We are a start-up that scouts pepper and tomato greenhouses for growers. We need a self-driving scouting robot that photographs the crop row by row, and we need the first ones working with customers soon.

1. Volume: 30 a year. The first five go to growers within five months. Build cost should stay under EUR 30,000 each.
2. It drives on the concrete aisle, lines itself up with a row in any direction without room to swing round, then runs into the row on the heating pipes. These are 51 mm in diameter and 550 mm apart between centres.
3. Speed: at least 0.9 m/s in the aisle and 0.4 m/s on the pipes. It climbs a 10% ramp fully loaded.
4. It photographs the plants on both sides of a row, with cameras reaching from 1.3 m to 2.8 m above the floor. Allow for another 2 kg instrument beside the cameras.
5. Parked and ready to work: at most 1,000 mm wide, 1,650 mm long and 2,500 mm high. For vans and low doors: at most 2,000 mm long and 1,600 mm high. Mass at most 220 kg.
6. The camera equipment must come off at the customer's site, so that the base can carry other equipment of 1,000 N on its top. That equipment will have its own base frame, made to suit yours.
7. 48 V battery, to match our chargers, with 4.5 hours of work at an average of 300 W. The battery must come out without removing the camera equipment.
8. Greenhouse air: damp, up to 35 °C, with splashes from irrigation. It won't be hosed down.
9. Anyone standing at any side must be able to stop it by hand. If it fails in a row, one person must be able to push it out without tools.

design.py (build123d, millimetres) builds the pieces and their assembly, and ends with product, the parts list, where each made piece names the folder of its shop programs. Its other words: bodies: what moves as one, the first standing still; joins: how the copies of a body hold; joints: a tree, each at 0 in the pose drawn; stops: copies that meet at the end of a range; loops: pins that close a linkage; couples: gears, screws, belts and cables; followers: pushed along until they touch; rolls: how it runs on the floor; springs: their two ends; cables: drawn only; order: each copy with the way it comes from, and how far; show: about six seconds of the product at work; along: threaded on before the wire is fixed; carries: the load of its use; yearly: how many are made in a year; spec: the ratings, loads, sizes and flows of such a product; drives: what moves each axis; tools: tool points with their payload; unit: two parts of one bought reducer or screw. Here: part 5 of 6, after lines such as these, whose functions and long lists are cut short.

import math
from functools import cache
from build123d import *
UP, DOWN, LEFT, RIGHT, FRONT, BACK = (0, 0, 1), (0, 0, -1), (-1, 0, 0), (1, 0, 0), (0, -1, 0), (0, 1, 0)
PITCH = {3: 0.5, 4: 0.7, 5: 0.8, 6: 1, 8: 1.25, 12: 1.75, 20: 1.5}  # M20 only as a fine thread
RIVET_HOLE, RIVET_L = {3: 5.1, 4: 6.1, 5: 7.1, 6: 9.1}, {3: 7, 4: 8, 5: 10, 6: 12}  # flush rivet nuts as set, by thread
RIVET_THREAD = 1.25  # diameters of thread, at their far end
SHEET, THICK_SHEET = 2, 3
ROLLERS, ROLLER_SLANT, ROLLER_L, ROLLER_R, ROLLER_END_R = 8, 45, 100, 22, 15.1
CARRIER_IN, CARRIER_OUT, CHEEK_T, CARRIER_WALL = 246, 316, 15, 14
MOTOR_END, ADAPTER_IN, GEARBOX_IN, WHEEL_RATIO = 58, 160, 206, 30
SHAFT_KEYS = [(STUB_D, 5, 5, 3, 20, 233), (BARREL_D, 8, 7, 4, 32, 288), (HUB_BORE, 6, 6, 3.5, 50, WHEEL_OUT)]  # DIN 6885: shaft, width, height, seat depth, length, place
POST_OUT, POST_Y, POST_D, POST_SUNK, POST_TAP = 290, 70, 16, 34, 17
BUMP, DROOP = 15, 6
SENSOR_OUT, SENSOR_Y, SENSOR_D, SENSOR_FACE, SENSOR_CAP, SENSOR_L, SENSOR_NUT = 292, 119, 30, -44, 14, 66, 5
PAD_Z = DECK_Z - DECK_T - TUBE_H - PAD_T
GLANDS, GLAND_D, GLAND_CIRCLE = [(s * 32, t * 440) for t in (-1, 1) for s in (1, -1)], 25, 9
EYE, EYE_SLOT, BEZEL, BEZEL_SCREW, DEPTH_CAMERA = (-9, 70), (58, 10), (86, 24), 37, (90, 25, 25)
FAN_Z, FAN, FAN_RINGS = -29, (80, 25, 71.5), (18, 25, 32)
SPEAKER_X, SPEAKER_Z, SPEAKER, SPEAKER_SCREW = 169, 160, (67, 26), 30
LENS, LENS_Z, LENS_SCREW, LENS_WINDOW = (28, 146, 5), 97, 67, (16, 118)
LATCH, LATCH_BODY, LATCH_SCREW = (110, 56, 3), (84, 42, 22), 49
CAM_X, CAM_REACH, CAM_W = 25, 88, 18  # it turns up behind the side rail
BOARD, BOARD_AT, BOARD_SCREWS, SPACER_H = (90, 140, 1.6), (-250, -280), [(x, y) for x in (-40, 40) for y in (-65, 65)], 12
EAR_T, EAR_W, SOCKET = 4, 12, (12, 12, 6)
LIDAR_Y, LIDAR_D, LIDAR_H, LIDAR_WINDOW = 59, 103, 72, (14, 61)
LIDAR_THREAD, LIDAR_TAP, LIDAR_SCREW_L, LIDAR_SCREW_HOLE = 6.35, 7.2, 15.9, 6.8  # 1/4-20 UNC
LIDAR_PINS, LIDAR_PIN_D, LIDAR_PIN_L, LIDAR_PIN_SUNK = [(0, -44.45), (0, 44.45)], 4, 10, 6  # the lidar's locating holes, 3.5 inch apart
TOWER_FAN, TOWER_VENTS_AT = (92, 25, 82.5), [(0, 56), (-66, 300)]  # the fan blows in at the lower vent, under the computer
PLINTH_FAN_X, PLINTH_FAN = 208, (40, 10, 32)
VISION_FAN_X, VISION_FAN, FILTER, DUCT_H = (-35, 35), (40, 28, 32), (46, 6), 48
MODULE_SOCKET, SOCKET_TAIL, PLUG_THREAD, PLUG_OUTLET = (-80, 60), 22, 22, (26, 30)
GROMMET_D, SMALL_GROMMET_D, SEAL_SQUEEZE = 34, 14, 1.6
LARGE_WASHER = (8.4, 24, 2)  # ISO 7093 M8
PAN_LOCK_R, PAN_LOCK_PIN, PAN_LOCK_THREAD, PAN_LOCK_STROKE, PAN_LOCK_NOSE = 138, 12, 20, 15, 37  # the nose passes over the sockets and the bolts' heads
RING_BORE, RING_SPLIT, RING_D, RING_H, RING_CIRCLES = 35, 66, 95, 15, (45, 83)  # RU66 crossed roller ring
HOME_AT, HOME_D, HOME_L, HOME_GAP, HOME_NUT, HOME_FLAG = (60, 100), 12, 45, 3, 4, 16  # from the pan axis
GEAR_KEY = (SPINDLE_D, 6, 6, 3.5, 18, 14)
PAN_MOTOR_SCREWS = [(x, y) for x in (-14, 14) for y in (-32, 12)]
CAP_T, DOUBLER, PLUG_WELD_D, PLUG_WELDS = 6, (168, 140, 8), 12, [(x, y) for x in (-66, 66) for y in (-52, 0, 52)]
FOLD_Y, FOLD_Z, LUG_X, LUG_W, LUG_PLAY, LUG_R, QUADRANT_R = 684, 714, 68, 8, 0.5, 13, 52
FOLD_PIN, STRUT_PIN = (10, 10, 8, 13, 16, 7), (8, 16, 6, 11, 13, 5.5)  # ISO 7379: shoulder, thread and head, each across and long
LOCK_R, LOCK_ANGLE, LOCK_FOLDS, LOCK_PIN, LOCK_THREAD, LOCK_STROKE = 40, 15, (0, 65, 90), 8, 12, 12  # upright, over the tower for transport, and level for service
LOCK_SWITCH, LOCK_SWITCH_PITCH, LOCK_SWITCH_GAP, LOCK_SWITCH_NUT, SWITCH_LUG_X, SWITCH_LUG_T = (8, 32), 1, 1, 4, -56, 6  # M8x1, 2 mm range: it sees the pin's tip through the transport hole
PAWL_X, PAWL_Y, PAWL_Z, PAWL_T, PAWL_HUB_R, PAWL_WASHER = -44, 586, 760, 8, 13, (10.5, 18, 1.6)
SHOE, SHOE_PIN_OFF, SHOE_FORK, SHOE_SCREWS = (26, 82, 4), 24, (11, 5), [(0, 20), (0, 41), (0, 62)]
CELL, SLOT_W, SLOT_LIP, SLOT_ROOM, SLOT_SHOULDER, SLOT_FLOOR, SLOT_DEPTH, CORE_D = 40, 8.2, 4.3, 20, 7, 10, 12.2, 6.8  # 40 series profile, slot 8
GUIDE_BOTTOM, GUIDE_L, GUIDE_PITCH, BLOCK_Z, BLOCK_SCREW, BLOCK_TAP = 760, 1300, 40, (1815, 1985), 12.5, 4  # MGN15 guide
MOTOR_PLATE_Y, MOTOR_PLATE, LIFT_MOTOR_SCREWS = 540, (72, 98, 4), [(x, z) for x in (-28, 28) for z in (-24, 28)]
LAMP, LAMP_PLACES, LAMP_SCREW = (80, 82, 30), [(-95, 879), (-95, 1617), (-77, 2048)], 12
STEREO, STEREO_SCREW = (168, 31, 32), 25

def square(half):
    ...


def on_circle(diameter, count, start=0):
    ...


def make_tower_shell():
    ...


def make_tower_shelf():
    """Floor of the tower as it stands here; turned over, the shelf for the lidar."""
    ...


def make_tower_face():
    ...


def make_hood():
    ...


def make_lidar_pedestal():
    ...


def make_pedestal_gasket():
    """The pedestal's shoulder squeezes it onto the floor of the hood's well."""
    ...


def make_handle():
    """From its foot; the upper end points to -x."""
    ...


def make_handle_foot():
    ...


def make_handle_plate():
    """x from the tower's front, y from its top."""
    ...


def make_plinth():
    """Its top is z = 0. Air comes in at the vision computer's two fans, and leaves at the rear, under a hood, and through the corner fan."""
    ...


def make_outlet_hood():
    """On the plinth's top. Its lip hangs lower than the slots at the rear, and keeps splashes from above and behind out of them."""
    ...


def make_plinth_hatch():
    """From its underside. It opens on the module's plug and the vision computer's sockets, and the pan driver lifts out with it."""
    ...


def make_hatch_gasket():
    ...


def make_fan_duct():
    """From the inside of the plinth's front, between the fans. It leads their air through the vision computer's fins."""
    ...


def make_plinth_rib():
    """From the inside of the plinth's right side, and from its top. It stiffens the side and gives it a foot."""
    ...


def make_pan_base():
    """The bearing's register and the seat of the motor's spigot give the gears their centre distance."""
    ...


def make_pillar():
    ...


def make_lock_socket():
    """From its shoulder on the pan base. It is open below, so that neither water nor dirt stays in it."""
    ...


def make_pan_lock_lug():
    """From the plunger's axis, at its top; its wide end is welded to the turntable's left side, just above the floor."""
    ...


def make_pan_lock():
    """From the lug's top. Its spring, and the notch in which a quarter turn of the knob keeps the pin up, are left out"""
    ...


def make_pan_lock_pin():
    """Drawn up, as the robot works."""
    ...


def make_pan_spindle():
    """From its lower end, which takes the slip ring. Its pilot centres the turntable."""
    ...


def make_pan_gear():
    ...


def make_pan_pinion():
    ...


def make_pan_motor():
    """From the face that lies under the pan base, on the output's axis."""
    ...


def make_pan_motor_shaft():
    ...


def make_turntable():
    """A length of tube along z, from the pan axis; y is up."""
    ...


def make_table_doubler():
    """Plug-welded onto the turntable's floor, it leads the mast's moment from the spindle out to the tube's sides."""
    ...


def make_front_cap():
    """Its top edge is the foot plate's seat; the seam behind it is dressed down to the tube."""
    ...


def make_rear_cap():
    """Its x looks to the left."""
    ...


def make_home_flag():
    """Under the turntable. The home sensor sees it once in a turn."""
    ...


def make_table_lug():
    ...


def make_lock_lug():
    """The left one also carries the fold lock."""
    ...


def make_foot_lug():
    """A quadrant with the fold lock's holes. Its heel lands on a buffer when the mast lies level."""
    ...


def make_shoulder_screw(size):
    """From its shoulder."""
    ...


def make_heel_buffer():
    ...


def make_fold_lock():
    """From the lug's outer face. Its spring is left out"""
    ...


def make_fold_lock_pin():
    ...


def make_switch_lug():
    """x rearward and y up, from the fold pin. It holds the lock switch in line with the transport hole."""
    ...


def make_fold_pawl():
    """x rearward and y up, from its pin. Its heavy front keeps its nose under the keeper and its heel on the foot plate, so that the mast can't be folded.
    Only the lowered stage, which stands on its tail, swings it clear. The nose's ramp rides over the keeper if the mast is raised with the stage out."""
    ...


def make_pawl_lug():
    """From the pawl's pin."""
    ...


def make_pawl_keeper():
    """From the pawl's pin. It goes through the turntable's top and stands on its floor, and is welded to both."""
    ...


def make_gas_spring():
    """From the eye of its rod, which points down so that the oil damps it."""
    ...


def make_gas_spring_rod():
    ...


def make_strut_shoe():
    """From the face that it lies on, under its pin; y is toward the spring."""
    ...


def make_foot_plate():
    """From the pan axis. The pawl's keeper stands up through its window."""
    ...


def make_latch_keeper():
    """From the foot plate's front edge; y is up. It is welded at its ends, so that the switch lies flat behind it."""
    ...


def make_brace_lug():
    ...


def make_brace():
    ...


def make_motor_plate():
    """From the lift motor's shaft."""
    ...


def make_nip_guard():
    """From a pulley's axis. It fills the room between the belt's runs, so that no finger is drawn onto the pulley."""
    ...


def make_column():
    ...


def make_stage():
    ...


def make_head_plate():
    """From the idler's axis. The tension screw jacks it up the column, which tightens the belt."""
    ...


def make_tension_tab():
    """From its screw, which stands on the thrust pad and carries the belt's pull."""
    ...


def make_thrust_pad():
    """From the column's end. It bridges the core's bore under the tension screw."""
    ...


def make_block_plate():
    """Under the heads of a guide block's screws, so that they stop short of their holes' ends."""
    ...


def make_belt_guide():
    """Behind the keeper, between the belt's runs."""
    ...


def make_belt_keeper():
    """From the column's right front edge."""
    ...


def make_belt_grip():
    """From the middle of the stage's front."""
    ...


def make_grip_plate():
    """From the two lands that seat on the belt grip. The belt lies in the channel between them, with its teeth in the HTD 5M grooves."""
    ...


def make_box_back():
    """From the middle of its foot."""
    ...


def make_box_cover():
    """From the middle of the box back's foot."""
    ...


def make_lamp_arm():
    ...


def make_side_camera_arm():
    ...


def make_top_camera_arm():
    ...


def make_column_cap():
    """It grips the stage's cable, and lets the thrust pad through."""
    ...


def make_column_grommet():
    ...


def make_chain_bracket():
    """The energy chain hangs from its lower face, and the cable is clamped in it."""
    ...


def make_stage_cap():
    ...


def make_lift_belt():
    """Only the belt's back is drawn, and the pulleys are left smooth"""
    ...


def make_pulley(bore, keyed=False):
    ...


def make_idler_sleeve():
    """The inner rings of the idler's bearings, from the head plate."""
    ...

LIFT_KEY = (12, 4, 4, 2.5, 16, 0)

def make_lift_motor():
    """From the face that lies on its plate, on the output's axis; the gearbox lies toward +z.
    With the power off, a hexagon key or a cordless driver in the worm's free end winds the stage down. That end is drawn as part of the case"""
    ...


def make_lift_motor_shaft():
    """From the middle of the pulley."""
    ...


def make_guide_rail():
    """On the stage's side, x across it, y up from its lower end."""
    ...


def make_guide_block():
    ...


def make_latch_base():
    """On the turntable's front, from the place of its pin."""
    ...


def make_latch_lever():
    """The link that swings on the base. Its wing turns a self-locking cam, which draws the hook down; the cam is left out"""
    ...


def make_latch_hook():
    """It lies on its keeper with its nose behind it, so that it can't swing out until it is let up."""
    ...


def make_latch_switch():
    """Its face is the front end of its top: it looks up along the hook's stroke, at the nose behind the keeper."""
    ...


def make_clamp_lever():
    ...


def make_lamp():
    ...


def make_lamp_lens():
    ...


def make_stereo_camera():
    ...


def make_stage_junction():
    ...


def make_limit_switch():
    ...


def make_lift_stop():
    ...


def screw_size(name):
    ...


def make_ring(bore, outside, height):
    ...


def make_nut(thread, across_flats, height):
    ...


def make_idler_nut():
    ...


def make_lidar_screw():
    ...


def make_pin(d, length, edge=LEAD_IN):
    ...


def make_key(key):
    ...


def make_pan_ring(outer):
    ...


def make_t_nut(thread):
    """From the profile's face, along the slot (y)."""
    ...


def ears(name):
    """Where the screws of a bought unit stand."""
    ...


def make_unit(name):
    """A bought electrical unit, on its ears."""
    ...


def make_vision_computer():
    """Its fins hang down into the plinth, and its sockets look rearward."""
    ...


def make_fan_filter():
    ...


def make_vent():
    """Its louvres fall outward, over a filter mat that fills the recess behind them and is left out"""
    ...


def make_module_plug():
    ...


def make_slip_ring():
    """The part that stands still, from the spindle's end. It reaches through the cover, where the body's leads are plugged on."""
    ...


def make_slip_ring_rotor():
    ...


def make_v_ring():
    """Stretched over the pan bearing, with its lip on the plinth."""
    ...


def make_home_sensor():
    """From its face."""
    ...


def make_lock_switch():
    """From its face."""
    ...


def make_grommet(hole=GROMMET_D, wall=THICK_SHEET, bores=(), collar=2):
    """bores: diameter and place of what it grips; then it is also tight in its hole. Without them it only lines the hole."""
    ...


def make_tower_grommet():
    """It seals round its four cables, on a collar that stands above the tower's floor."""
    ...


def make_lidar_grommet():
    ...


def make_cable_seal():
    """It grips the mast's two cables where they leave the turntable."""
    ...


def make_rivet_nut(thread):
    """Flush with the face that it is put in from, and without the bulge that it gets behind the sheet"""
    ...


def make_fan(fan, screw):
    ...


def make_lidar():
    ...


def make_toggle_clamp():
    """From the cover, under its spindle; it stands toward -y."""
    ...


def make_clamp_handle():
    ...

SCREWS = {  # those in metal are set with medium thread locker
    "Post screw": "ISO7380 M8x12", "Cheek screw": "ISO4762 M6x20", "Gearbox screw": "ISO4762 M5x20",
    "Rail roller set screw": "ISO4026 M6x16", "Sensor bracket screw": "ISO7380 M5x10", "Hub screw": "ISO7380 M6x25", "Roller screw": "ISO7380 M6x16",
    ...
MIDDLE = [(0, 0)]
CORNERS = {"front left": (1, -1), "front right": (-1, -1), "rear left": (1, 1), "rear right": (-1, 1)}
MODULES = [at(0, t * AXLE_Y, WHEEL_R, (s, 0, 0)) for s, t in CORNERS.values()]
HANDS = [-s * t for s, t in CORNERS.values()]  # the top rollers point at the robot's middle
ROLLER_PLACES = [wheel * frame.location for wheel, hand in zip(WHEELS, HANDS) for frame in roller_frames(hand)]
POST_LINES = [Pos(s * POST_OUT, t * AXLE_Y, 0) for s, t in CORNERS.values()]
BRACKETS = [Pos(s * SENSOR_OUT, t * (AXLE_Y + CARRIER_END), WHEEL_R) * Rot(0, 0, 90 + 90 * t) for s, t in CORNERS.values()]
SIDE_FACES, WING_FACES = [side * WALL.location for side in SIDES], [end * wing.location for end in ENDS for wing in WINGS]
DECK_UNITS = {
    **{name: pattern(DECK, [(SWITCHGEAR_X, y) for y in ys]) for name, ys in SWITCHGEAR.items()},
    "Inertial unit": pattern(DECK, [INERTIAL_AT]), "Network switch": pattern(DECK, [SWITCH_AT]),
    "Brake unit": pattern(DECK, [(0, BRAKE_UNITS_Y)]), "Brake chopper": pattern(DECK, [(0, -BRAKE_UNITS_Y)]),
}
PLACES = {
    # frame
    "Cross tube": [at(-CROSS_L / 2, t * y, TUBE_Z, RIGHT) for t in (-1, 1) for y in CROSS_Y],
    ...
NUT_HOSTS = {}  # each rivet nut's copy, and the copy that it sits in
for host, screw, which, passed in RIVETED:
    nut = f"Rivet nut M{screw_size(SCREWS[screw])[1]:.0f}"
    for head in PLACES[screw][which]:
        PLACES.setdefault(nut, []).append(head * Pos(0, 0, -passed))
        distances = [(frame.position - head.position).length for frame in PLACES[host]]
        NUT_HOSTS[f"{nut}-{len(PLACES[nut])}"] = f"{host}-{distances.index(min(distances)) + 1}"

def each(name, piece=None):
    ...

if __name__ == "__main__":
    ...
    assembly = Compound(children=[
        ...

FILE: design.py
        *each("Module plug", make_module_plug()),  # Module plug
        *each("Grommet", make_grommet()),  # Grommet
        *each("Lidar grommet", make_lidar_grommet()),  # Lidar grommet
        *each("Tower grommet", make_tower_grommet()),  # Tower grommet
        *each("Small grommet", make_grommet(SMALL_GROMMET_D, SHEET)),  # Small grommet
        *each("Tower shelf", make_tower_shelf()),  # Tower shelf
        *each("Tower foot screw"),  # Tower foot screw
        *each("Tower shell", make_tower_shell()),  # Tower shell
        *each("Tower screw"),  # Tower screw
        *each("Computer", make_unit("Computer")),  # Computer
        *each("Router", make_unit("Router")),  # Router
        *each("Tower unit screw"),  # Tower unit screw
        *each("Tower vent", make_vent()),  # Tower vent
        *each("Tower fan", make_fan(TOWER_FAN, 4)),  # Tower fan
        *each("Vent screw"),  # Vent screw
        *each("Tower face", make_tower_face()),  # Tower face
        *each("Face screw"),  # Face screw
        *each("Hood", make_hood()),  # Hood
        *each("Hood screw"),  # Hood screw
        *each("Lidar pedestal", make_lidar_pedestal()),  # Lidar pedestal
        *each("Pedestal gasket", make_pedestal_gasket()),  # Pedestal gasket
        *each("Pedestal screw"),  # Pedestal screw
        *each("Lidar pin", make_pin(LIDAR_PIN_D, LIDAR_PIN_L)),  # Lidar pin
        *each("Lidar", make_lidar()),  # Lidar
        *each("Lidar window", make_ring(LIDAR_D - 10, LIDAR_D - 2, LIDAR_WINDOW[1] - LIDAR_WINDOW[0])),  # Lidar window
        *each("Lidar screw", make_lidar_screw()),  # Lidar screw
        *each("Handle", make_handle()),  # Handle
        *each("Handle foot", make_handle_foot()),  # Handle foot
        *each("Handle plate", make_handle_plate()),  # Handle plate
        *each("Handle screw"),  # Handle screw
        *each("Handle foot screw"),  # Handle foot screw
        *each("Plinth", make_plinth()),  # Plinth
        *each("Plinth rib", make_plinth_rib()),  # Plinth rib
        *each("Rib screw"),  # Rib screw
        *each("Plinth hatch", make_plinth_hatch()),  # Plinth hatch
        *each("Hatch gasket", make_hatch_gasket()),  # Hatch gasket
        *each("Hatch screw"),  # Hatch screw
        *each("Fan duct", make_fan_duct()),  # Fan duct
        *each("Vision fan", make_fan(VISION_FAN, 3)),  # Vision fan
        *each("Fan filter", make_fan_filter()),  # Fan filter
        *each("Vision fan screw"),  # Vision fan screw
        *each("Home sensor", make_home_sensor()),  # Home sensor
        *each("Home nut", make_nut(HOME_D, 17, HOME_NUT)),  # Home nut
        *each("Home flag", make_home_flag()),  # Home flag
        *each("Base screw"),  # Base screw
        *each("V-ring", make_v_ring()),  # V-ring
        *each("Vision computer", make_vision_computer()),  # Vision computer
        *each("Axis driver", make_unit("Axis driver")),  # Axis driver
        *each("Plinth unit screw"),  # Plinth unit screw
        *each("Plinth fan", make_fan(PLINTH_FAN, 3)),  # Plinth fan
        *each("Plinth fan screw"),  # Plinth fan screw
        *each("Outlet hood", make_outlet_hood()),  # Outlet hood
        *each("Outlet screw"),  # Outlet screw
        *each("Plinth washer", make_ring(*LARGE_WASHER)),  # Plinth washer
        *each("Plinth bolt"),  # Plinth bolt
        *each("Toggle clamp", make_toggle_clamp()),  # Toggle clamp
        *each("Clamp handle", make_clamp_handle()),  # Clamp handle
        *each("Clamp screw"),  # Clamp screw
        *each("Pan base", make_pan_base()),  # Pan base
        *each("Pan bearing", make_pan_ring(True)),  # Pan bearing
        *each("Pan bearing race", make_pan_ring(False)),  # Pan bearing race
        *each("Pillar", make_pillar()),  # Pillar
        *each("Lock socket", make_lock_socket()),  # Lock socket
        *each("Ring screw"),  # Ring screw
        *each("Pan spindle", make_pan_spindle()),  # Pan spindle
        *each("Pan gear", make_pan_gear()),  # Pan gear
        *each("Pan gear key", make_key(GEAR_KEY)),  # Pan gear key
        *each("Gear set screw"),  # Gear set screw
        *each("Slip ring", make_slip_ring()),  # Slip ring
        *each("Slip ring rotor", make_slip_ring_rotor()),  # Slip ring rotor
        *each("Slip ring set screw"),  # Slip ring set screw
        *each("Pan motor", make_pan_motor()),  # Pan motor
        *each("Pan motor screw"),  # Pan motor screw
        *each("Pan motor shaft", make_pan_motor_shaft()),  # Pan motor shaft
        *each("Pan pinion", make_pan_pinion()),  # Pan pinion
        *each("Turntable", make_turntable()),  # Turntable
        *each("Front cap", make_front_cap()),  # Front cap
        *each("Rear cap", make_rear_cap()),  # Rear cap
        *each("Cable seal", make_cable_seal()),  # Cable seal
        *each("Heel buffer", make_heel_buffer()),  # Heel buffer
        *each("Table doubler", make_table_doubler()),  # Table doubler
        *each("Table lug", make_table_lug()),  # Table lug
        *each("Lock lug", make_lock_lug()),  # Lock lug
        *each("Fold lock", make_fold_lock()),  # Fold lock
        *each("Fold lock pin", make_fold_lock_pin()),  # Fold lock pin
        *each("Pan lock lug", make_pan_lock_lug()),  # Pan lock lug
        *each("Pan lock", make_pan_lock()),  # Pan lock
        *each("Pan lock pin", make_pan_lock_pin()),  # Pan lock pin
        *each("Pawl keeper", make_pawl_keeper()),  # Pawl keeper
        *each("Turntable screw"),  # Turntable screw
        *each("Fold latch", make_latch_base()),  # Fold latch
        *each("Fold latch lever", make_latch_lever()),  # Fold latch lever
        *each("Fold latch hook", make_latch_hook()),  # Fold latch hook
        *each("Latch screw"),  # Latch screw
        *each("Fold pin", make_shoulder_screw(FOLD_PIN)),  # Fold pin
        *each("Gas spring", make_gas_spring()),  # Gas spring
        *each("Gas spring rod", make_gas_spring_rod()),  # Gas spring rod
        *each("Strut shoe", make_strut_shoe()),  # Strut shoe
        *each("Shoe screw"),  # Shoe screw
        *each("Shoe nut", make_t_nut(6)),  # Shoe nut
        *each("Strut pin", make_shoulder_screw(STRUT_PIN)),  # Strut pin
        *each("Foot plate", make_foot_plate()),  # Foot plate
        *each("Foot lug", make_foot_lug()),  # Foot lug
        *each("Latch switch", make_latch_switch()),  # Latch switch
        *each("Latch switch screw"),  # Latch switch screw
        *each("Latch keeper", make_latch_keeper()),  # Latch keeper
        *each("Switch lug", make_switch_lug()),  # Switch lug
        *each("Lock switch", make_lock_switch()),  # Lock switch
        *each("Lock switch nut", make_nut(LOCK_SWITCH[0], 13, LOCK_SWITCH_NUT)),  # Lock switch nut
        *each("Pawl lug", make_pawl_lug()),  # Pawl lug
        *each("Pawl washer", make_ring(*PAWL_WASHER)),  # Pawl washer
        *each("Pawl pin", make_shoulder_screw(FOLD_PIN)),  # Pawl pin
        *each("Fold pawl", make_fold_pawl()),  # Fold pawl
        *each("Brace lug", make_brace_lug()),  # Brace lug
        *each("Motor plate", make_motor_plate()),  # Motor plate
        *each("Nip guard", make_nip_guard()),  # Nip guard
        *each("Box back", make_box_back()),  # Box back
        *each("Box cover", make_box_cover()),  # Box cover
        *each("Box screw"),  # Box screw
        *each("Lift driver screw"),  # Lift driver screw
        *each("Lift motor", make_lift_motor()),  # Lift motor
        *each("Lift motor screw"),  # Lift motor screw
        *each("Lift motor shaft", make_lift_motor_shaft()),  # Lift motor shaft
        *each("Drive pulley", make_pulley(LIFT_KEY[0] - 0.02, True)),  # Drive pulley
        *each("Lift belt", make_lift_belt()),  # Lift belt
        *each("Column", make_column()),  # Column
        *each("Column screw"),  # Column screw
        *each("Column cap", make_column_cap()),  # Column cap
        *each("Column nut", make_t_nut(5)),  # Column nut
        *each("Slot screw"),  # Slot screw
        *each("Column grommet", make_column_grommet()),  # Column grommet
        *each("Chain bracket", make_chain_bracket()),  # Chain bracket
        *each("Chain screw"),  # Chain screw
        *each("Brace", make_brace()),  # Brace
        *each("Brace screw"),  # Brace screw
        *each("Brace nut", make_t_nut(8)),  # Brace nut
        *each("Clamp lever", make_clamp_lever()),  # Clamp lever
        *each("Head plate", make_head_plate()),  # Head plate
        *each("Head screw"),  # Head screw
        *each("Tension tab", make_tension_tab()),  # Tension tab
        *each("Thrust pad", make_thrust_pad()),  # Thrust pad
        *each("Tension screw"),  # Tension screw
        *each("Tension nut", make_nut(8, 13, 4)),  # Tension nut
        *each("Idler", make_pulley(16)),  # Idler
        *each("Idler sleeve", make_idler_sleeve()),  # Idler sleeve
        *each("Idler screw"),  # Idler screw
        *each("Idler nut", make_idler_nut()),  # Idler nut
        *each("Belt keeper", make_belt_keeper()),  # Belt keeper
        *each("Keeper screw"),  # Keeper screw
        *each("Belt guide", make_belt_guide()),  # Belt guide
        *each("Belt guide screw"),  # Belt guide screw
        *each("Limit switch", make_limit_switch()),  # Limit switch
        *each("Limit switch screw"),  # Limit switch screw
        *each("Lift stop", make_lift_stop()),  # Lift stop
        *each("Lift stop screw"),  # Lift stop screw
        *each("Guide block", make_guide_block()),  # Guide block
        *each("Block plate", make_block_plate()),  # Block plate
        *each("Block screw"),  # Block screw
        *each("Stage", make_stage()),  # Stage
        *each("Stage cap", make_stage_cap()),  # Stage cap
        *each("Guide rail", make_guide_rail()),  # Guide rail
        *each("Guide nut", make_t_nut(3)),  # Guide nut
        *each("Guide screw"),  # Guide screw
        *each("Stage nut", make_t_nut(5)),  # Stage nut
        *each("Arm screw"),  # Arm screw
        *each("Belt grip", make_belt_grip()),  # Belt grip
        *each("Grip plate", make_grip_plate()),  # Grip plate
        *each("Grip screw"),  # Grip screw
        *each("Lamp arm", make_lamp_arm()),  # Lamp arm
        *each("Side camera arm", make_side_camera_arm()),  # Side camera arm
        *each("Top camera arm", make_top_camera_arm()),  # Top camera arm
        *each("Lamp", make_lamp()),  # Lamp
        *each("Lamp lens", make_lamp_lens()),  # Lamp lens
        *each("Stereo camera", make_stereo_camera()),  # Stereo camera
        *each("Lamp screw"),  # Lamp screw
        *each("Stage junction", make_stage_junction()),  # Stage junction
        *each("Rivet nut M6", make_rivet_nut(6)),  # Rivet nut M6
        *each("Rivet nut M5", make_rivet_nut(5)),  # Rivet nut M5
        *each("Rivet nut M4", make_rivet_nut(4)),  # Rivet nut M4
        *each("Rivet nut M3", make_rivet_nut(3)),  # Rivet nut M3
    ])


# ---------------------------------------------------------------- the product


def copies(*names):
    return [f"{name}-{k + 1}" for name in names for k in range(len(PLACES[name]))]


def share(k, count, *names):
    """The k-th of so many equal shares of each piece's copies."""
    return [copy for name in names for copy in copies(name)[k * len(PLACES[name]) // count:(k + 1) * len(PLACES[name]) // count]]


def place(copy):
    name, _, number = copy.rpartition("-")
    return PLACES[name][int(number) - 1]


def point(frame, x=0, y=0, z=0):
    return [round(v, 3) for v in (frame * Pos(x, y, z)).position]


def toward(frame, way=UP):
    return [round(v, 6) + 0 for v in (frame * Pos(*way)).position - frame.position]


def made(material, finish, *names):
    return {name: {"folder": name.lower().replace(" ", "_"), "material": material, "finish": finish} for name in names}


def bought(title, finish, grams=None, material=None, threads=None):
    return {key: value for key, value in dict(bought=title, finish=finish, grams=grams, material=material, threads=threads).items() if value}


def tapped(d, points, z0, z1, pitch=None, male=False):
    return [{"male": male, "d": d, "pitch": pitch or PITCH[d], "from": [x, y, z0], "to": [x, y, z1]} for x, y in points]


STEEL, STAINLESS, SHEET_ALLOY, ALLOY, PROFILE = "mild steel S235", "stainless steel 304", "aluminium 5052-H32", "aluminium 6061-T6", "aluminium 6063-T6"
GREY, DARK, BLACK, LILAC, BRIGHT = "#6b6869 paint", "#45433f paint", "#222226 paint", "#b59ce0 paint", "aluminium"
GEARMOTOR = "brushless servo 48 V 200 W 3000 rpm IP65, with brake, encoder and 30:1 planetary gearbox"
PAN_GEARMOTOR = "DC motor 24 V 20 W with absolute encoder and self-locking worm gear, 20 rpm, 4 N m"
LIFT_GEARMOTOR = "DC motor 24 V 60 W with encoder and self-locking worm gear, 48 rpm, 5 N m, with a hexagon socket for winding by hand"
GUIDE, PAN_RING, IDLER = "linear guide MGN15, rail 1300 with two H blocks", "crossed roller bearing RU66, 35 x 95 x 15, sealed", "idler pulley HTD 5M, 26 teeth, on ball bearings"
RAIL_SENSOR, LIDAR, LAMP_UNIT = "inductive sensor M30, 15 mm range, 24 V", "3D lidar, 16 lines, 12 V 8 W", "LED work lamp 24 V 12 W"
STOP, CLAMP, DRAW_LATCH = "emergency stop operator 22 mm, 40 mm mushroom", "horizontal toggle clamp 900 N", "rotary draw latch with self-locking cam, 2000 N"
GAS_SPRING, PLUNGER = "gas spring 10/22, stroke 80, 1200 N, oil-damped both ways, with eyes", "spring-loaded index plunger M12, pin 8, stroke 12"
PAN_PLUNGER = "spring-loaded index plunger M20x1.5 with rest position, pin 12, stroke 15"
SLIP_RING = "capsule slip ring 22 mm with plugs: Ethernet, CAN, two circuits 24 V 10 A"

PIECES = {
    **made(STEEL, GREY, "Cross tube", "Long rail", "Short rail", "Spring pad", "Deck plate", "Deck skirt", "Upright", "Portal beam", "Side rail", "Tower beam", "Seam bar", "Mast bearer", "Battery guide", "Guide tube"),
    **made(STEEL, BLACK, "Turntable", "Table doubler", "Front cap", "Rear cap", "Table lug", "Lock lug", "Home flag", "Foot lug", "Brace lug", "Motor plate", "Nip guard", "Box back"),
    **made("structural steel S355", BLACK, "Foot plate"),
    **made(STEEL, BLACK, "Tower shelf", "Head plate", "Tension tab", "Belt keeper", "Belt grip", "Block plate", "Battery strap"),
    **made(STEEL, BLACK, "Pan lock lug", "Pawl keeper", "Pawl lug", "Fold pawl", "Latch keeper", "Switch lug"),
    **made(STEEL, LILAC, "Handle", "Handle foot", "Handle plate"),
    **made(ALLOY, "#5d6474 paint", "Brace"),
    **made(ALLOY, GREY, "Stop post"),
    **made(ALLOY, BLACK, "Lamp arm", "Side camera arm", "Top camera arm", "Lift stop"),
    **made(STAINLESS, "stainless steel", "Sensor bracket", "Wheel washer", "Lock socket", "Thrust pad"),
    **made(SHEET_ALLOY, GREY, "Front wall", "Rear wall", "Side wall", "Wall stiffener", "Top cover"),
    **made(SHEET_ALLOY, DARK, "Service plate", "Camera bezel", "Scanner plate"),

    **made(SHEET_ALLOY, BLACK, "Tower shell", "Plinth", "Plinth rib", "Plinth hatch", "Outlet hood", "Fan duct", "Box cover"),
    **made(ALLOY, BRIGHT, "Carrier", "Cheek", "Buffer sleeve", "Wheel hub", "Left side plate", "Right side plate", "Roller core", "Heat plate", "Lidar pedestal", "Pan base", "Pillar", "Grip plate"),
    **made(PROFILE, "#26262a paint", "Column", "Stage"),
    **made("alloy steel 42CrMo4", "blackened steel", "Wheel shaft", "Pan spindle", "Pan gear", "Pan pinion"),
    **made("hardened shaft steel", "chrome", "Guide post"),
    **made("hardened shaft steel", "steel", "Roller axle"),  # packed in grease between its sealed bearings
    **made("spring steel", BLACK, "Spring", "Rear spring"),
    **made("acetal (POM)", "#1c5c44 plastic", "Belt guide"),
    **made("PA6", "#e6e0d0 plastic", "Rail roller"),
    **made("TPU", "#d6cfa8 plastic", "Roller tread"),
    **made("acrylic", "#dcc4f6 plastic", "Light lens"),
    **made("acrylic", "#0e1118 plastic", "Tower face"),
    **made("PA12", "#58575c plastic", "Hood"),
    **made("foam", "black rubber", "End sill", "Side sill", "Seam strip", "Cover gasket", "Pedestal gasket", "Hatch gasket", "Service gasket", "Lens gasket"),  # closed-cell EPDM
    **made("FR4", "green plastic", "Controller board"),
    **{name: {"bought": size} for name, size in SCREWS.items()},
    **dict.fromkeys(("Inner bearing", "Inner bearing race"), {"bought": "BEARING 6805"}),
    **dict.fromkeys(("Outer bearing", "Outer bearing race"), {"bought": "BEARING 6005"}),
    "Cheek dowel": {"bought": "ISO2338 5x16"},
    "Idler nut": {"bought": "ISO7040 M8"},
    "Lidar pin": {"bought": f"ISO2338 {LIDAR_PIN_D}x{LIDAR_PIN_L}"},
    "Tension nut": {"bought": "ISO4035 M8"},
    "Lidar screw": bought("socket cap screw 1/4-20 x 5/8", "stainless steel", 7, STAINLESS, tapped(LIDAR_THREAD, MIDDLE, 0, -LIDAR_SCREW_L, 1.27, True)),
    **{name: bought(f"shoulder screw ISO 7379, {d} x {length}, M{thread}, with locking patch", "blackened steel", None, "steel", tapped(thread, MIDDLE, 0, -thread_l, male=True))
       for name, (d, length, thread, thread_l, _, _) in (("Fold pin", FOLD_PIN), ("Pawl pin", FOLD_PIN), ("Strut pin", STRUT_PIN))},
    **{name: bought(f"parallel key DIN 6885 {key[1]}x{key[2]}x{key[4]}", "steel", material="steel C45") for name, key in zip(("Gearbox key", "Rail roller key", "Hub key", "Pan gear key"), SHAFT_KEYS + [GEAR_KEY])},
    "Bushing": bought("flanged plain bush 16 x 18 x 17, self-lubricating polymer", "#4a4c50 plastic", 2),
    "Buffer": bought("polyurethane buffer 30 x 16 x 26", "#1f7a45 plastic", 16, "TPU"),
    **dict.fromkeys(("Post washer", "Plinth washer"), bought("large washer ISO 7093 M8", "stainless steel", 6, STAINLESS)),
    "Pawl washer": bought("small washer ISO 7092 M10", "stainless steel", 2, STAINLESS),
    "Roller bearing": bought("combined needle and thrust bearing 10 x 14 x 14, sealed", "steel", 9, "steel"),
    "Wheel motor": bought(GEARMOTOR, "#3c3832 paint", 1150),
    "Motor rotor": bought(GEARMOTOR, "steel", 300),
    "Gearbox adapter": bought(GEARMOTOR, BRIGHT, 330),
    "Gearbox": bought(GEARMOTOR, "#4a443c paint", 600),
    "Gearbox output": bought(GEARMOTOR, "steel", 150),
    "Rail sensor": bought(RAIL_SENSOR, "chrome", 120, threads=tapped(SENSOR_D, MIDDLE, SENSOR_L, SENSOR_CAP, 1.5, True)),
    "Rail sensor face": bought(RAIL_SENSOR, "#f07820 plastic", 10),
    "Sensor nut": bought("thin nut M30x1.5", "chrome", 18, "brass", tapped(SENSOR_D, MIDDLE, 0, SENSOR_NUT, 1.5)),
    "Battery": bought("LiFePO4 battery 48 V 50 Ah, with management board, protection, thermistor and an input for an on-off button", "#1f3f78 plastic", 24000),
    "Wheel driver": bought("servo driver 48 V 10 A, 20 A peak, CAN, with safe torque off and through terminals for the brake", "#303238 paint", 380),
    "Main fuse": bought("fuse holder with 50 A fuse, 80 V DC", "#d8d8d2 plastic", 170),
    "Contactor": bought("DC contactor 48 V 63 A, 24 V coil, with precharge", "#c8c8c4 plastic", 420),
    "Terminal block": bought("distribution block 48 V 80 A, with branch fuses", "#9aa0a6 plastic", 350),
    "Safety relay": bought("two-channel safety relay 24 V, manual reset, contacts 8 A", "#e8c21c plastic", 280),
    "Converter 24 V": bought("DC converter 48 to 24 V, 240 W", BRIGHT, 700),
    "Converter 12 V": bought("DC converter 48 to 12 V, 180 W", BRIGHT, 520),
    "Fuse block": bought("blade fuse block 32 V 30 A, five ways, with return bar and cover", "black plastic", 110),
    "Brake unit": bought("safe brake and torque-off module 24 V, four axes, with buffer battery and two hold-to-run release inputs", "#e8c21c plastic", 750),
    "Brake chopper": bought("shunt regulator 60 V with brake resistor, 100 W, 2 kW peak", BRIGHT, 450),
    "Inertial unit": bought("inertial unit 5 V 0.5 W", "#d0581c paint", 50),
    "Network switch": bought("Ethernet switch and USB hub 12 V 5 W", "#2a3f66 paint", 260),
    "Board spacer": bought("hexagon spacer M3 x 12, male and female", "brass", 3, "brass", tapped(3, MIDDLE, 0, -5, male=True) + tapped(3, MIDDLE, SPACER_H, SPACER_H - 8)),
    "Gland": bought("cable gland M25x1.5, three-hole seal", "black plastic", 18, "PA6", tapped(GLAND_D, MIDDLE, 0, -11, 1.5, True)),
    **dict.fromkeys(("Gland nut", "Socket nut"), bought("locknut M25x1.5", "black plastic", 4, "PA6", tapped(GLAND_D, MIDDLE, 0, 6, 1.5))),
    "Module socket": bought("hybrid panel socket IP67, M25: four poles 10 A, CAN and Ethernet", "chrome", 70, threads=tapped(GLAND_D, MIDDLE, 0, -12, 1.5, True) + tapped(PLUG_THREAD, MIDDLE, 15, 3, 1, True)),
    "Module plug": bought("hybrid angle plug IP67, keyed, with coupling nut", "chrome", 90, threads=tapped(PLUG_THREAD, MIDDLE, 4, 16, 1)),
    "Slip ring": bought(SLIP_RING, "#2a2a2c paint", 50),
    "Slip ring rotor": bought(SLIP_RING, "#2a2a2c paint", 40),
    "Home sensor": bought("inductive sensor M12, 4 mm range, 24 V", "chrome", 25, threads=tapped(HOME_D, MIDDLE, -4, -HOME_L, 1, True)),
    "Home nut": bought("thin nut M12x1", "chrome", 4, "brass", tapped(HOME_D, MIDDLE, 0, HOME_NUT, 1)),
    "Scanner": bought("2D laser scanner 5 V 1 W", "#18161c plastic", 50),
    "Depth camera": bought("depth camera USB 5 V 2 W", BRIGHT, 75, threads=tapped(3, [(-BEZEL_SCREW, 0), (BEZEL_SCREW, 0)], 0, 9)),
    "Gauge": bought("battery gauge 48 V", "#55585c plastic", 30),
    "Fan": bought("fan 80 x 25, 24 V 2 W, IP55", "#8a8a88 plastic", 85, threads=tapped(4, square(FAN[2] / 2), 0, FAN[1])),
    "Plinth fan": bought("fan 40 x 10, 12 V 1 W", "#55555a plastic", 15, threads=tapped(3, square(PLINTH_FAN[2] / 2), 0, PLINTH_FAN[1])),
    "Vision fan": bought("fan 40 x 28, 12 V 5 W, 35 m3/h, IP55", "black plastic", 50, threads=tapped(3, square(VISION_FAN[2] / 2), 0, VISION_FAN[1])),
    "Fan filter": bought("fan guard 40 with filter mat", "black plastic", 6),
    "Tower fan": bought("fan 92 x 25, 12 V 4 W, 110 m3/h, 80 Pa, IP55", "black plastic", 120, threads=tapped(4, square(TOWER_FAN[2] / 2), 0, TOWER_FAN[1])),
    **dict.fromkeys(("Tower vent", "Rear vent"), bought("louvred vent 92 with filter mat, IP54", "black plastic", 45)),
    "Intake filter": bought("filter cassette 80 with mat, IP54", "black plastic", 14),
    "Speaker": bought("loudspeaker 8 ohm 3 W, with sealed front, IP65", "black plastic", 90, threads=tapped(3, square(SPEAKER_SCREW), 0, 5)),
    "Stop button": bought(STOP, "#f0d020 plastic", 25, threads=tapped(22, MIDDLE, 0, -14, 1.5, True)),
    "Stop button head": bought(STOP, "#f0502c plastic", 15),
    "Rear handle": bought("bow handle, 150 mm between its screws, fixed from the front", "black plastic", 70, "PA6"),
    **dict.fromkeys(("Power button", "Release button"), bought("push button operator 22 mm", "chrome", 25, threads=tapped(22, MIDDLE, 0, -14, 1.5, True))),
    "Key switch": bought("key switch operator 22 mm", "black plastic", 45, threads=tapped(22, MIDDLE, 0, -14, 1.5, True)),
    "Contact block": bought("contact block with collar nut, two channels, 24 V 3 A", "#34363a plastic", 25, threads=tapped(22, MIDDLE, 0, 14, 1.5)),
    "Light module": bought("LED bar 24 V 2 W, on an aluminium base", "white plastic", 30, threads=tapped(3, [(0, -LENS_SCREW), (0, LENS_SCREW)], 0, 5)),
    "Isolator": bought("battery isolator 48 V 100 A", "#c0281e plastic", 190),
    "Charging socket": bought("charging socket 58 V 30 A, with pilot contact and cap", "black plastic", 120),
    "Side latch": bought("flush quarter-turn latch", "chrome", 160, "zinc", tapped(5, [(CAM_X, 0)], -LATCH_BODY[2], -11)),
    "Latch cam": bought("long cam for a quarter-turn latch", "zinc steel", 40, "steel"),
    "Grommet": bought("grommet 34 x 3", "black rubber", 4, "rubber EPDM"),
    "Tower grommet": bought("split grommet 26 x 3 with collar, for cables of 3, 4, 4 and 5 mm", "black rubber", 14, "rubber EPDM"),
    "Lidar grommet": bought("split grommet 16 x 3, for a cable of 4 mm", "black rubber", 2, "rubber EPDM"),
    "Column grommet": bought("split cable bush 13, for a cable of 6 mm", "black rubber", 1, "rubber EPDM"),
    "Slip ring seal": bought("sealing grommet 34 x 3, for a tube of 22 mm", "black rubber", 5, "rubber EPDM"),
    "V-ring": bought("V-ring seal VA-95", "black rubber", 20, "rubber NBR"),
    "Cable seal": bought("split grommet 22 x 6, for cables of 6 and 7 mm", "black rubber", 5, "rubber EPDM"),
    "Small grommet": bought("grommet 14 x 2", "black rubber", 1, "rubber EPDM"),
    **{f"Rivet nut M{d}": bought(f"blind rivet nut M{d}, knurled, small head", "zinc steel", None, "steel", tapped(d, MIDDLE, RIVET_THREAD * d - length, -length)) for d, length in RIVET_L.items()},
    "Computer": bought("navigation computer 12 V 40 W, with a fan output", "#3a3c40 paint", 1300, threads=tapped(4, ears("Computer"), 0, EAR_T)),
    "Router": bought("wireless router 12 V 6 W", "#b8bcc0 paint", 220, threads=tapped(4, ears("Router"), 0, EAR_T)),
    "Vision computer": bought("GPU computer 12 V 60 W, with three fan outputs", "#3a3c40 paint", 1400, threads=tapped(4, ears("Vision computer"), 0, EAR_T)),
    "Axis driver": bought("motor driver 24 V 6 A, CAN, with encoder input and four switch inputs", "#303238 paint", 70, threads=tapped(4, ears("Axis driver"), 0, EAR_T)),
    "Lidar": bought(LIDAR, BRIGHT, 760, threads=tapped(LIDAR_THREAD, MIDDLE, 0, LIDAR_TAP, 1.27)),
    "Lidar window": bought(LIDAR, "#0c0a10 plastic", 70),
    "Toggle clamp": bought(CLAMP, "zinc steel", 110, "steel"),
    "Clamp handle": bought(CLAMP, "#f0502c plastic", 25),
    "Pan bearing": bought(PAN_RING, "blackened steel", 350, "steel"),
    "Pan bearing race": bought(PAN_RING, "blackened steel", 270, "steel", tapped(4, on_circle(RING_CIRCLES[0], 8), RING_H, 0)),
    "Pan motor": bought(PAN_GEARMOTOR, "zinc steel", 380, threads=tapped(4, PAN_MOTOR_SCREWS, 0, -12)),
    "Pan motor shaft": bought(PAN_GEARMOTOR, "steel", 25),
    "Fold latch": bought(DRAW_LATCH, "blackened steel", 25, "steel"),
    "Fold latch lever": bought(DRAW_LATCH, "stainless steel", 30, "steel"),
    "Fold latch hook": bought(DRAW_LATCH, "stainless steel", 20, "steel"),
    "Latch switch": bought("inductive proximity sensor 24 V, flat, face on top, flush, 2 mm range", "black plastic", 10),
    "Lock switch": bought("inductive sensor M8, flush, 2 mm range, 24 V", "chrome", 12, threads=tapped(LOCK_SWITCH[0], MIDDLE, 0, -LOCK_SWITCH[1], LOCK_SWITCH_PITCH, True)),
    "Lock switch nut": bought("thin nut M8x1", "chrome", 3, "brass", tapped(LOCK_SWITCH[0], MIDDLE, 0, LOCK_SWITCH_NUT, LOCK_SWITCH_PITCH)),
    "Pan lock": bought(PAN_PLUNGER, "blackened steel", 85, "steel", tapped(PAN_LOCK_THREAD, MIDDLE, 0, -PAN_LOCK_NOSE, male=True)),
    "Pan lock pin": bought(PAN_PLUNGER, "black plastic", 80, STAINLESS),
    "Fold lock": bought(PLUNGER, "stainless steel", 30, STAINLESS, tapped(LOCK_THREAD, MIDDLE, 0, -LUG_W, male=True)),
    "Fold lock pin": bought(PLUNGER, "black plastic", 25, STAINLESS),
    "Gas spring": bought(GAS_SPRING, BLACK, 170, "steel"),
    "Gas spring rod": bought(GAS_SPRING, "chrome", 105, "steel"),
    "Strut shoe": bought("bearing shoe for gas springs, pin 8, 1800 N", "zinc steel", None, "steel", [{"male": False, "d": 6, "pitch": 1, "from": [SHOE_FORK[0] / 2, 0, SHOE_PIN_OFF], "to": [SHOE_FORK[0] / 2 + SHOE_FORK[1], 0, SHOE_PIN_OFF]}]),
    "Heel buffer": bought("polyurethane buffer 12 x 8, with M4 stud", "black rubber", 3, "TPU", tapped(4, MIDDLE, 0, -CAP_T, male=True)),
    "Chain bracket": bought("end bracket with strain relief, for energy chain 12 x 16, R38", "black plastic", 18),
    "Lift motor": bought(LIFT_GEARMOTOR, "#2a2a2c paint", 1050, threads=tapped(4, LIFT_MOTOR_SCREWS, 0, 12)),
    "Lift motor shaft": bought(LIFT_GEARMOTOR, "steel", 55),
    "Drive pulley": bought("pulley HTD 5M, 26 teeth, bore 12 keyed", "#2a2a2c paint", 60, ALLOY),
    "Idler": bought(IDLER, "#1c5c44 plastic", 45),
    "Idler sleeve": bought(IDLER, "steel", 25),
    "Lift belt": bought("toothed belt HTD 5M x 15, 2800 long", "black rubber", 170, "rubber CR"),
    "Column cap": bought("end cap 40 x 80, with cable seal", "black plastic", 11, "PA6"),
    "Stage cap": bought("end cap 40 x 40", "black plastic", 6, "PA6"),
    **{name: bought(f"T-nut, slot 8, M{d}", "zinc steel", 10, "steel", tapped(d, MIDDLE, -1.3, -SLOT_LIP - 4)) for name, d in (("Column nut", 5), ("Stage nut", 5), ("Shoe nut", 6), ("Brace nut", 8), ("Guide nut", 3))},
    "Clamp lever": bought("clamping lever M8 x 30", "#4a4c52 paint", 70, "steel", tapped(8, MIDDLE, 0, -30, male=True)),
    "Limit switch": bought("inductive proximity sensor 24 V, 5 mm range", "black plastic", 25),
    "Guide rail": bought(GUIDE, "steel", 1380, "steel"),
    "Guide block": bought(GUIDE, "steel", 92, "steel", tapped(3, square(BLOCK_SCREW), 16, 16 - BLOCK_TAP)),
    "Lamp": bought(LAMP_UNIT, "#2a2a2c paint", 220, threads=tapped(4, [(0, -LAMP_SCREW), (0, LAMP_SCREW)], 0, 10)),
    "Lamp lens": bought(LAMP_UNIT, "#e8e4e0 plastic", 25),
    "Stereo camera": bought("stereo camera USB 5 V 2 W", "#2c2a2a paint", 170, threads=tapped(4, [(-STEREO_SCREW, 0), (STEREO_SCREW, 0)], 0, 10)),
    "Stage junction": bought("camera hub and lamp switch 24 V 3 A", "black plastic", 120),
}


def side_plates(k):
    """The outer and the inner side plate of wheel k."""
    return share(HANDS[:k].count(HANDS[k]), 2, "Left side plate" if HANDS[k] > 0 else "Right side plate")


def springs(k):
    return share(k % 2, 2, "Spring" if k < 2 else "Rear spring")


def wheel_bodies(k, corner):
    return {
        f"{corner} carrier": share(k, 4, "Carrier", "Cheek", "Cheek dowel", "Cheek screw", "Inner bearing", "Outer bearing", "Wheel motor", "Gearbox adapter", "Gearbox", "Gearbox screw", "Guide post",
                                   "Buffer sleeve", "Buffer", "Post washer", "Post screw", "Sensor bracket", "Sensor bracket screw", "Rail sensor", "Rail sensor face", "Sensor nut"),
        f"{corner} wheel": side_plates(k) + share(k, 4, "Wheel shaft", "Inner bearing race", "Outer bearing race", "Gearbox output", "Gearbox key", "Rail roller key", "Hub key", "Rail roller",
                                                  "Rail roller set screw", "Wheel hub", "Hub screw", "Roller axle", "Roller screw", "Wheel washer", "Wheel screw"),
        f"{corner} rotor": share(k, 4, "Motor rotor"),
        **{f"{corner} roller {n + 1}": share(k * ROLLERS + n, 4 * ROLLERS, "Roller core", "Roller tread", "Roller bearing") for n in range(ROLLERS)},
    }


def joint(name, kind, on, moves, where, axis, **more):
    return {"name": name, "type": kind, "on": on, "moves": moves, "at": list(where), "axis": list(axis), **more}


def wheel_joints(k, corner):
    rollers = ROLLER_PLACES[k * ROLLERS:(k + 1) * ROLLERS]
    return [
        joint(f"{corner} springing", "slide", "frame", f"{corner} carrier", point(POST_LINES[k], 0, POST_Y, PAD_Z), UP, range=[-DROOP, BUMP]),
        joint(f"{corner} wheel", "hinge", f"{corner} carrier", f"{corner} wheel", point(MODULES[k], z=CARRIER_OUT), RIGHT),
        joint(f"{corner} rotor", "hinge", f"{corner} carrier", f"{corner} rotor", point(MODULES[k], z=ADAPTER_IN), RIGHT),
        *(joint(f"{corner} roller {n + 1}", "hinge", f"{corner} wheel", f"{corner} roller {n + 1}", point(frame), toward(frame)) for n, frame in enumerate(rollers)),
    ]


def joins(kind, ones, others):
    """Each of the ones with its equal share of the others."""
    return [[ones[k * len(ones) // len(others)], other, kind] for k, other in enumerate(others)]


FRAME_CROSS = [share(t, 2, "Cross tube") for t in (0, 0, 1, 1)]  # the two over each wheel
SIDE_UPRIGHTS = [copies("Upright")[:4], copies("Upright")[4:8][::-1]]
JOINS = [  # the welds are MIG fillets, stitched along the deck plate
    *joins("weld", ["Deck plate-1"], copies("Cross tube", "Long rail", "Deck skirt", "Upright", "Battery guide", "Guide tube")), *joins("weld", copies("Spring pad"), copies("Guide tube")),
    *(join for tube_ in ("Cross tube-1", "Cross tube-3") for join in joins("weld", [tube_], copies("Long rail"))),
    *([tube_, f"{name}-{k + 1}", "weld"] for k in range(4) for tube_ in FRAME_CROSS[k] for name in ("Short rail", "Spring pad")),
    *(join for uprights in SIDE_UPRIGHTS for join in joins("weld", uprights, copies("Portal beam"))),
    *([upright, rail, "weld"] for uprights, rail in zip(SIDE_UPRIGHTS, copies("Side rail")) for upright in uprights[1:3]),
    *([post, "Tower beam-1", "weld"] for post in copies("Upright")[8:10]),
    *joins("weld", [uprights[end] for end in (0, -1) for uprights in SIDE_UPRIGHTS], copies("Seam bar")),
    *(join for beam in copies("Portal beam")[2:] for join in joins("weld", [beam], copies("Mast bearer"))),
    *joins("weld", ["Top cover-1"], copies("Stop post")), *joins("weld", copies("Handle"), copies("Handle foot")), *joins("weld", copies("Handle"), copies("Handle plate")),
    *joins("weld", ["Turntable-1"], copies("Table doubler", "Front cap", "Rear cap", "Home flag", "Pan lock lug", "Pawl keeper")), *joins("weld", ["Rear cap-1"], copies("Table lug", "Lock lug")), ["Head plate-1", "Tension tab-1", "weld"],
    *joins("weld", ["Foot plate-1"], copies("Foot lug", "Brace lug", "Motor plate", "Box back", "Latch keeper", "Switch lug", "Pawl lug")), *joins("weld", copies("Motor plate", "Head plate"), copies("Nip guard")),
    *(join for ones, others in (("Carrier", "Inner bearing"), ("Cheek", "Outer bearing"), ("Wheel shaft", "Inner bearing race"), ("Wheel shaft", "Outer bearing race"), ("Carrier", "Guide post"),
                                ("Carrier", "Cheek dowel"), ("Guide post", "Buffer"), ("Roller core", "Roller bearing"), ("Pan base", "Pillar"), ("Pan base", "Lock socket"),
                                ("Lift motor shaft", "Drive pulley"), ("Column", "Column cap"), ("Stage", "Stage cap"), ("Guide tube", "Bushing"), ("Lidar pedestal", "Lidar pin"),
                                ("Pan bearing", "V-ring"), ("Slip ring seal", "Slip ring"), ("Column", "Column grommet"),
                                ("Top cover", "Slip ring seal"), ("Top cover", "Tower grommet"), ("Hood", "Lidar grommet"), ("Rear cap", "Cable seal")) for join in joins("press", copies(ones), copies(others))),
    ["Pan motor shaft-1", "Pan pinion-1", "glue"],  # the key takes the torque, and retaining compound holds the pinion along the shaft
    *joins("overmould", copies("Roller tread"), copies("Roller core")),
    *([host, nut, "crimp"] for nut, host in NUT_HOSTS.items()),  # blind rivet nuts, upset with their tool
    ["Top cover-1", "Cover gasket-1", "glue"], ["Plinth hatch-1", "Hatch gasket-1", "glue"], ["Service plate-1", "Service gasket-1", "glue"],
    *joins("glue", ["Deck plate-1"], copies("End sill", "Side sill")), *joins("glue", copies("Seam bar"), copies("Seam strip")),
]


def put(what, way=UP, travel=60):
    return {"put": what, "from": list(way), "travel": travel}


def driven(what):
    """Screws and nuts, each run in along its own axis."""
    ways = {}
    for copy in what:
        ways.setdefault(tuple(toward(place(copy))), []).append(copy)
    length = lambda copy: screw_size(SCREWS.get(copy.rpartition("-")[0], "nut M0x30"))[2]
    return [put(these, way, max(map(length, these)) + 4) for way, these in ways.items()]


def group(name, steps_, way=UP, travel=60):
    """Built aside, and then put in."""
    return [{"group": name, "steps": [{"put": steps_[0]}, *steps_[1:]]}, put([f"@{name}"], way, travel)]


def minus(way):
    return [-v + 0 for v in way]


def module_order(k, corner):
    mine = lambda *names: share(k, 4, *names)
    out, key_side, end = toward(MODULES[k]), toward(MODULES[k], RIGHT), toward(BRACKETS[k], FRONT)
    shaft = [mine("Wheel shaft"), put(mine("Gearbox key", "Rail roller key"), key_side, 10), put(mine("Rail roller"), minus(out), 100), put(mine("Rail roller set screw"), key_side, 40)]
    sensor = [mine("Sensor bracket"), put(mine("Rail sensor", "Rail sensor face"), UP, 80), put(mine("Sensor nut")[:1], UP, 70), put(mine("Sensor nut")[1:], DOWN, 30)]
    return group(f"{corner} module", [
        mine("Carrier"), put(mine("Guide post"), UP, 40), put(mine("Buffer sleeve"), UP, 245), put(mine("Buffer"), UP, 220), put(mine("Cheek dowel"), out, 12), put(mine("Inner bearing", "Inner bearing race"), out, 70),
        *group(f"{corner} shaft", shaft, out, 100), *group(f"{corner} cheek", [mine("Cheek"), put(mine("Outer bearing", "Outer bearing race"), minus(out), 16)], out, 115), *driven(mine("Cheek screw")),
        put(mine("Hub key"), key_side, 10), put(mine("Wheel motor", "Motor rotor", "Gearbox adapter", "Gearbox", "Gearbox output"), minus(out), 35), *driven(mine("Gearbox screw")),
        *group(f"{corner} sensor", sensor, end, 20), *driven(mine("Sensor bracket screw")), put(springs(k), UP, 10)], DOWN, 190)


def wheel_order(k, corner):
    out, (outer, inner), steps_ = toward(MODULES[k]), side_plates(k), []
    for n in range(k * ROLLERS, (k + 1) * ROLLERS):
        mine, axis = lambda *names: share(n, 4 * ROLLERS, *names), toward(ROLLER_PLACES[n])
        roller = [mine("Roller core"), {"put": mine("Roller tread"), "in_place": "poured"}, put(mine("Roller bearing")[:1], axis, 16), put(mine("Roller bearing")[1:], minus(axis), 16), put(mine("Roller axle"), axis, 110)]
        steps_ += group(f"roller {n + 1}", roller, toward(ROLLER_PLACES[n], RIGHT), 50) + driven(mine("Roller screw"))
    return group(f"{corner} wheel", [share(k, 4, "Wheel hub"), put([outer], out, 20), put([inner], minus(out), 20), *driven(share(k, 4, "Hub screw")), *steps_], out, 100) + [put(share(k, 4, "Wheel washer"), out, 15)]


def each_along(what, travel):
    """Copies that go in along their own z."""
    return [put([copy], toward(place(copy)), travel) for copy in what]


def nuts_in(*hosts):
    return [nut for nut, host in NUT_HOSTS.items() if host in hosts]


def riveting(*hosts):
    return each_along(nuts_in(*hosts), 16)


def end_wall_order(k):
    mine = lambda *names: share(k, 2, *names)
    return [*riveting(("Front wall-1", "Rear wall-1")[k]), *each_along([f"Small grommet-{k + 1}"], 8), *each_along(mine("Lens gasket", "Light module"), 16), *each_along(mine("Light lens"), 16), *driven(mine("Light screw"))]


def side_wall_order(k):
    wall, stiffener, out = f"Side wall-{k + 1}", f"Wall stiffener-{k + 1}", toward(SIDE_FACES[k])
    return group(wall.lower(), [[wall], *riveting(wall), *group(stiffener.lower(), [[stiffener], *riveting(stiffener)], minus(out), 10), *driven(share(k, 2, "Stiffener screw"))], out, 40)


def eye_order(k):
    return [*each_along(share(k, 2, "Depth camera", "Camera bezel"), 10), *driven(share(k, 2, "Camera screw"))]


def slid_in(what, top):
    """T-nuts, down their slots from the profile's upper end."""
    return [put([copy], UP, round(top + 15 - place(copy).position.Z)) for copy in sorted(what, key=lambda copy: place(copy).position.Z)]


def rail_screwing():
    """The guide's blocks are slid along their rail, off the screws that they cover."""
    covered = [copy for copy in copies("Guide screw") if any(abs(place(copy).position.Z - z) < GUIDE_PITCH for z in BLOCK_Z)]
    aside = dict.fromkeys(copies("Guide block"), [0, 0, -2 * GUIDE_PITCH])
    return [*driven([copy for copy in copies("Guide screw") if copy not in covered]), {**driven(covered)[0], "aside": aside}]


ORDER = [
    {"put": ["Deck plate-1"]}, put(copies("Cross tube"), DOWN), put(copies("Long rail", "Short rail"), DOWN), put(copies("Spring pad"), DOWN), put(copies("Guide tube"), UP, 70), put(copies("Deck skirt"), DOWN, 70),
    put(copies("Upright", "Battery guide")), put(copies("Portal beam")), put(copies("Side rail", "Tower beam", "Mast bearer")), *each_along(copies("Seam bar"), 20),
    *riveting(*copies("Deck plate", "Upright", "Portal beam", "Side rail", "Tower beam")),
    put(copies("Bushing")[::2], DOWN, 20), put(copies("Bushing")[1::2], UP, 20), put(copies("Gland"), DOWN, 20), *driven(copies("Gland nut")),
    *(step for k, corner in enumerate(CORNERS) for step in module_order(k, corner)), put(copies("Post washer"), UP, 10), *driven(copies("Post screw")),
    *(step for k, corner in enumerate(CORNERS) for step in wheel_order(k, corner)), *driven(copies("Wheel screw")),
    *(step for k in (0, 1) for step in (put(share(k, 2, "Heat plate"), UP, 20), *driven(share(k, 2, "Heat plate screw")), put(share(k, 2, "Wheel driver"), UP, 20), *driven(share(k, 2, "Driver screw")))),
    put(copies(*DECK_UNITS), UP, 260), put(copies("Deck unit screw"), UP, 260),
    put(copies("Board spacer"), UP, 10), {"put": copies("Controller board"), "path": [[0, 0, 30], [0, 40, 0], [0, 0, 240]]}, *driven(copies("Board screw")),
    put(copies("Battery"), UP, 260), put(copies("Battery strap"), UP, 260), *driven(copies("Strap screw")),
    *(put([strip], way, 80) for strip, way in zip(copies("End sill", "Side sill"), (FRONT, BACK, RIGHT, LEFT))), *each_along(copies("Seam strip"), 20),
    *group("front wall", [copies("Front wall"), *end_wall_order(0), put(copies("Power button", "Key switch"), FRONT, 20), put(copies("Contact block")[4:6], BACK, 16), put(copies("Speaker"), BACK, 10), *driven(copies("Speaker screw"))], FRONT, 80),
    *group("rear wall", [copies("Rear wall"), *end_wall_order(1), *eye_order(1), put(["Release button-2"], BACK, 20), put(["Contact block-8"], FRONT, 16), put(copies("Isolator", "Charging socket", "Rear vent"), BACK, 50), *driven(copies("Socket screw") + share(2, 3, "Vent screw"))], BACK, 80),
    *(step for k in (0, 1) for step in side_wall_order(k)), *driven(copies("Wall screw", "Rail screw")), put(copies("Rear handle"), BACK, 20), *driven(copies("Rear handle screw")),
    *each_along(copies("Side latch"), 30), *driven(copies("Side latch screw")), put(copies("Latch cam"), UP, 140), *driven(copies("Cam screw")),
    *group("service plate", [copies("Service plate"), *riveting("Service plate-1"), *eye_order(0), put(copies("Gauge"), FRONT, 30), *driven(copies("Gauge screw")), put(copies("Service gasket", "Intake filter"), BACK, 30),
                             put(copies("Fan"), BACK, 10), *driven(copies("Fan screw"))], FRONT, 45), *driven(copies("Service screw")),
    *(step for k in (0, 1) for step in (put(share(k, 2, "Scanner plate"), UP, 10), put(share(k, 2, "Scanner"), UP, 10), put(share(k, 2, "Scanner screw"), UP, 55))),
    *group("cover", [copies("Top cover"), put(copies("Stop post"), UP, 10), *riveting("Top cover-1"), put(copies("Cover gasket"), DOWN, 10), put(copies("Slip ring seal", "Tower grommet", "Module socket"), UP, 25), put(copies("Socket nut"), DOWN, 25),
                      put(copies("Stop button", "Stop button head"), UP, 20), put(copies("Contact block")[:4], DOWN, 70)], UP, 30), *driven(copies("Cover screw")),
    *group("tower floor", [["Tower shelf-1"], *riveting("Tower shelf-1")], UP, 20), *driven(copies("Tower foot screw")),
    *group("tower", [copies("Tower shell"), *riveting("Tower shell-1"), put(copies("Computer", "Tower fan"), FRONT, 130), {"put": copies("Router"), "path": [[0, -30, 0], [-30, 0, 0], [0, -100, 0]]}, *driven(copies("Tower unit screw")),
                     put(copies("Tower vent"), BACK, 10), *driven(copies("Vent screw")[:8]), put(["Release button-1"], LEFT, 20), put(["Contact block-7"], RIGHT, 16)], UP, 70),
    *group("lidar", [["Tower shelf-2"], *riveting("Tower shelf-2"), put(copies("Grommet"), UP, 10), put(copies("Hood"), UP, 10), *driven(copies("Hood screw")), put(copies("Lidar grommet"), UP, 40),
                     *group("pedestal", [copies("Lidar pedestal"), put(copies("Pedestal gasket"), DOWN, 15), put(copies("Lidar pin"), UP, 10), put(copies("Lidar", "Lidar window"), UP, 10), *driven(copies("Lidar screw"))], UP, 50), *driven(copies("Pedestal screw"))], UP, 70), *driven(copies("Tower screw")),
    *(step for k, way in enumerate((RIGHT, LEFT)) for step in group(f"handle {k + 1}", [share(k, 2, "Handle"), put(share(k, 2, "Handle foot"), DOWN, 10), put(share(k, 2, "Handle plate"), minus(way), 10)], UP, 400)),
    *driven(copies("Handle screw", "Handle foot screw")), put(copies("Tower face"), FRONT, 10), *driven(copies("Face screw")),
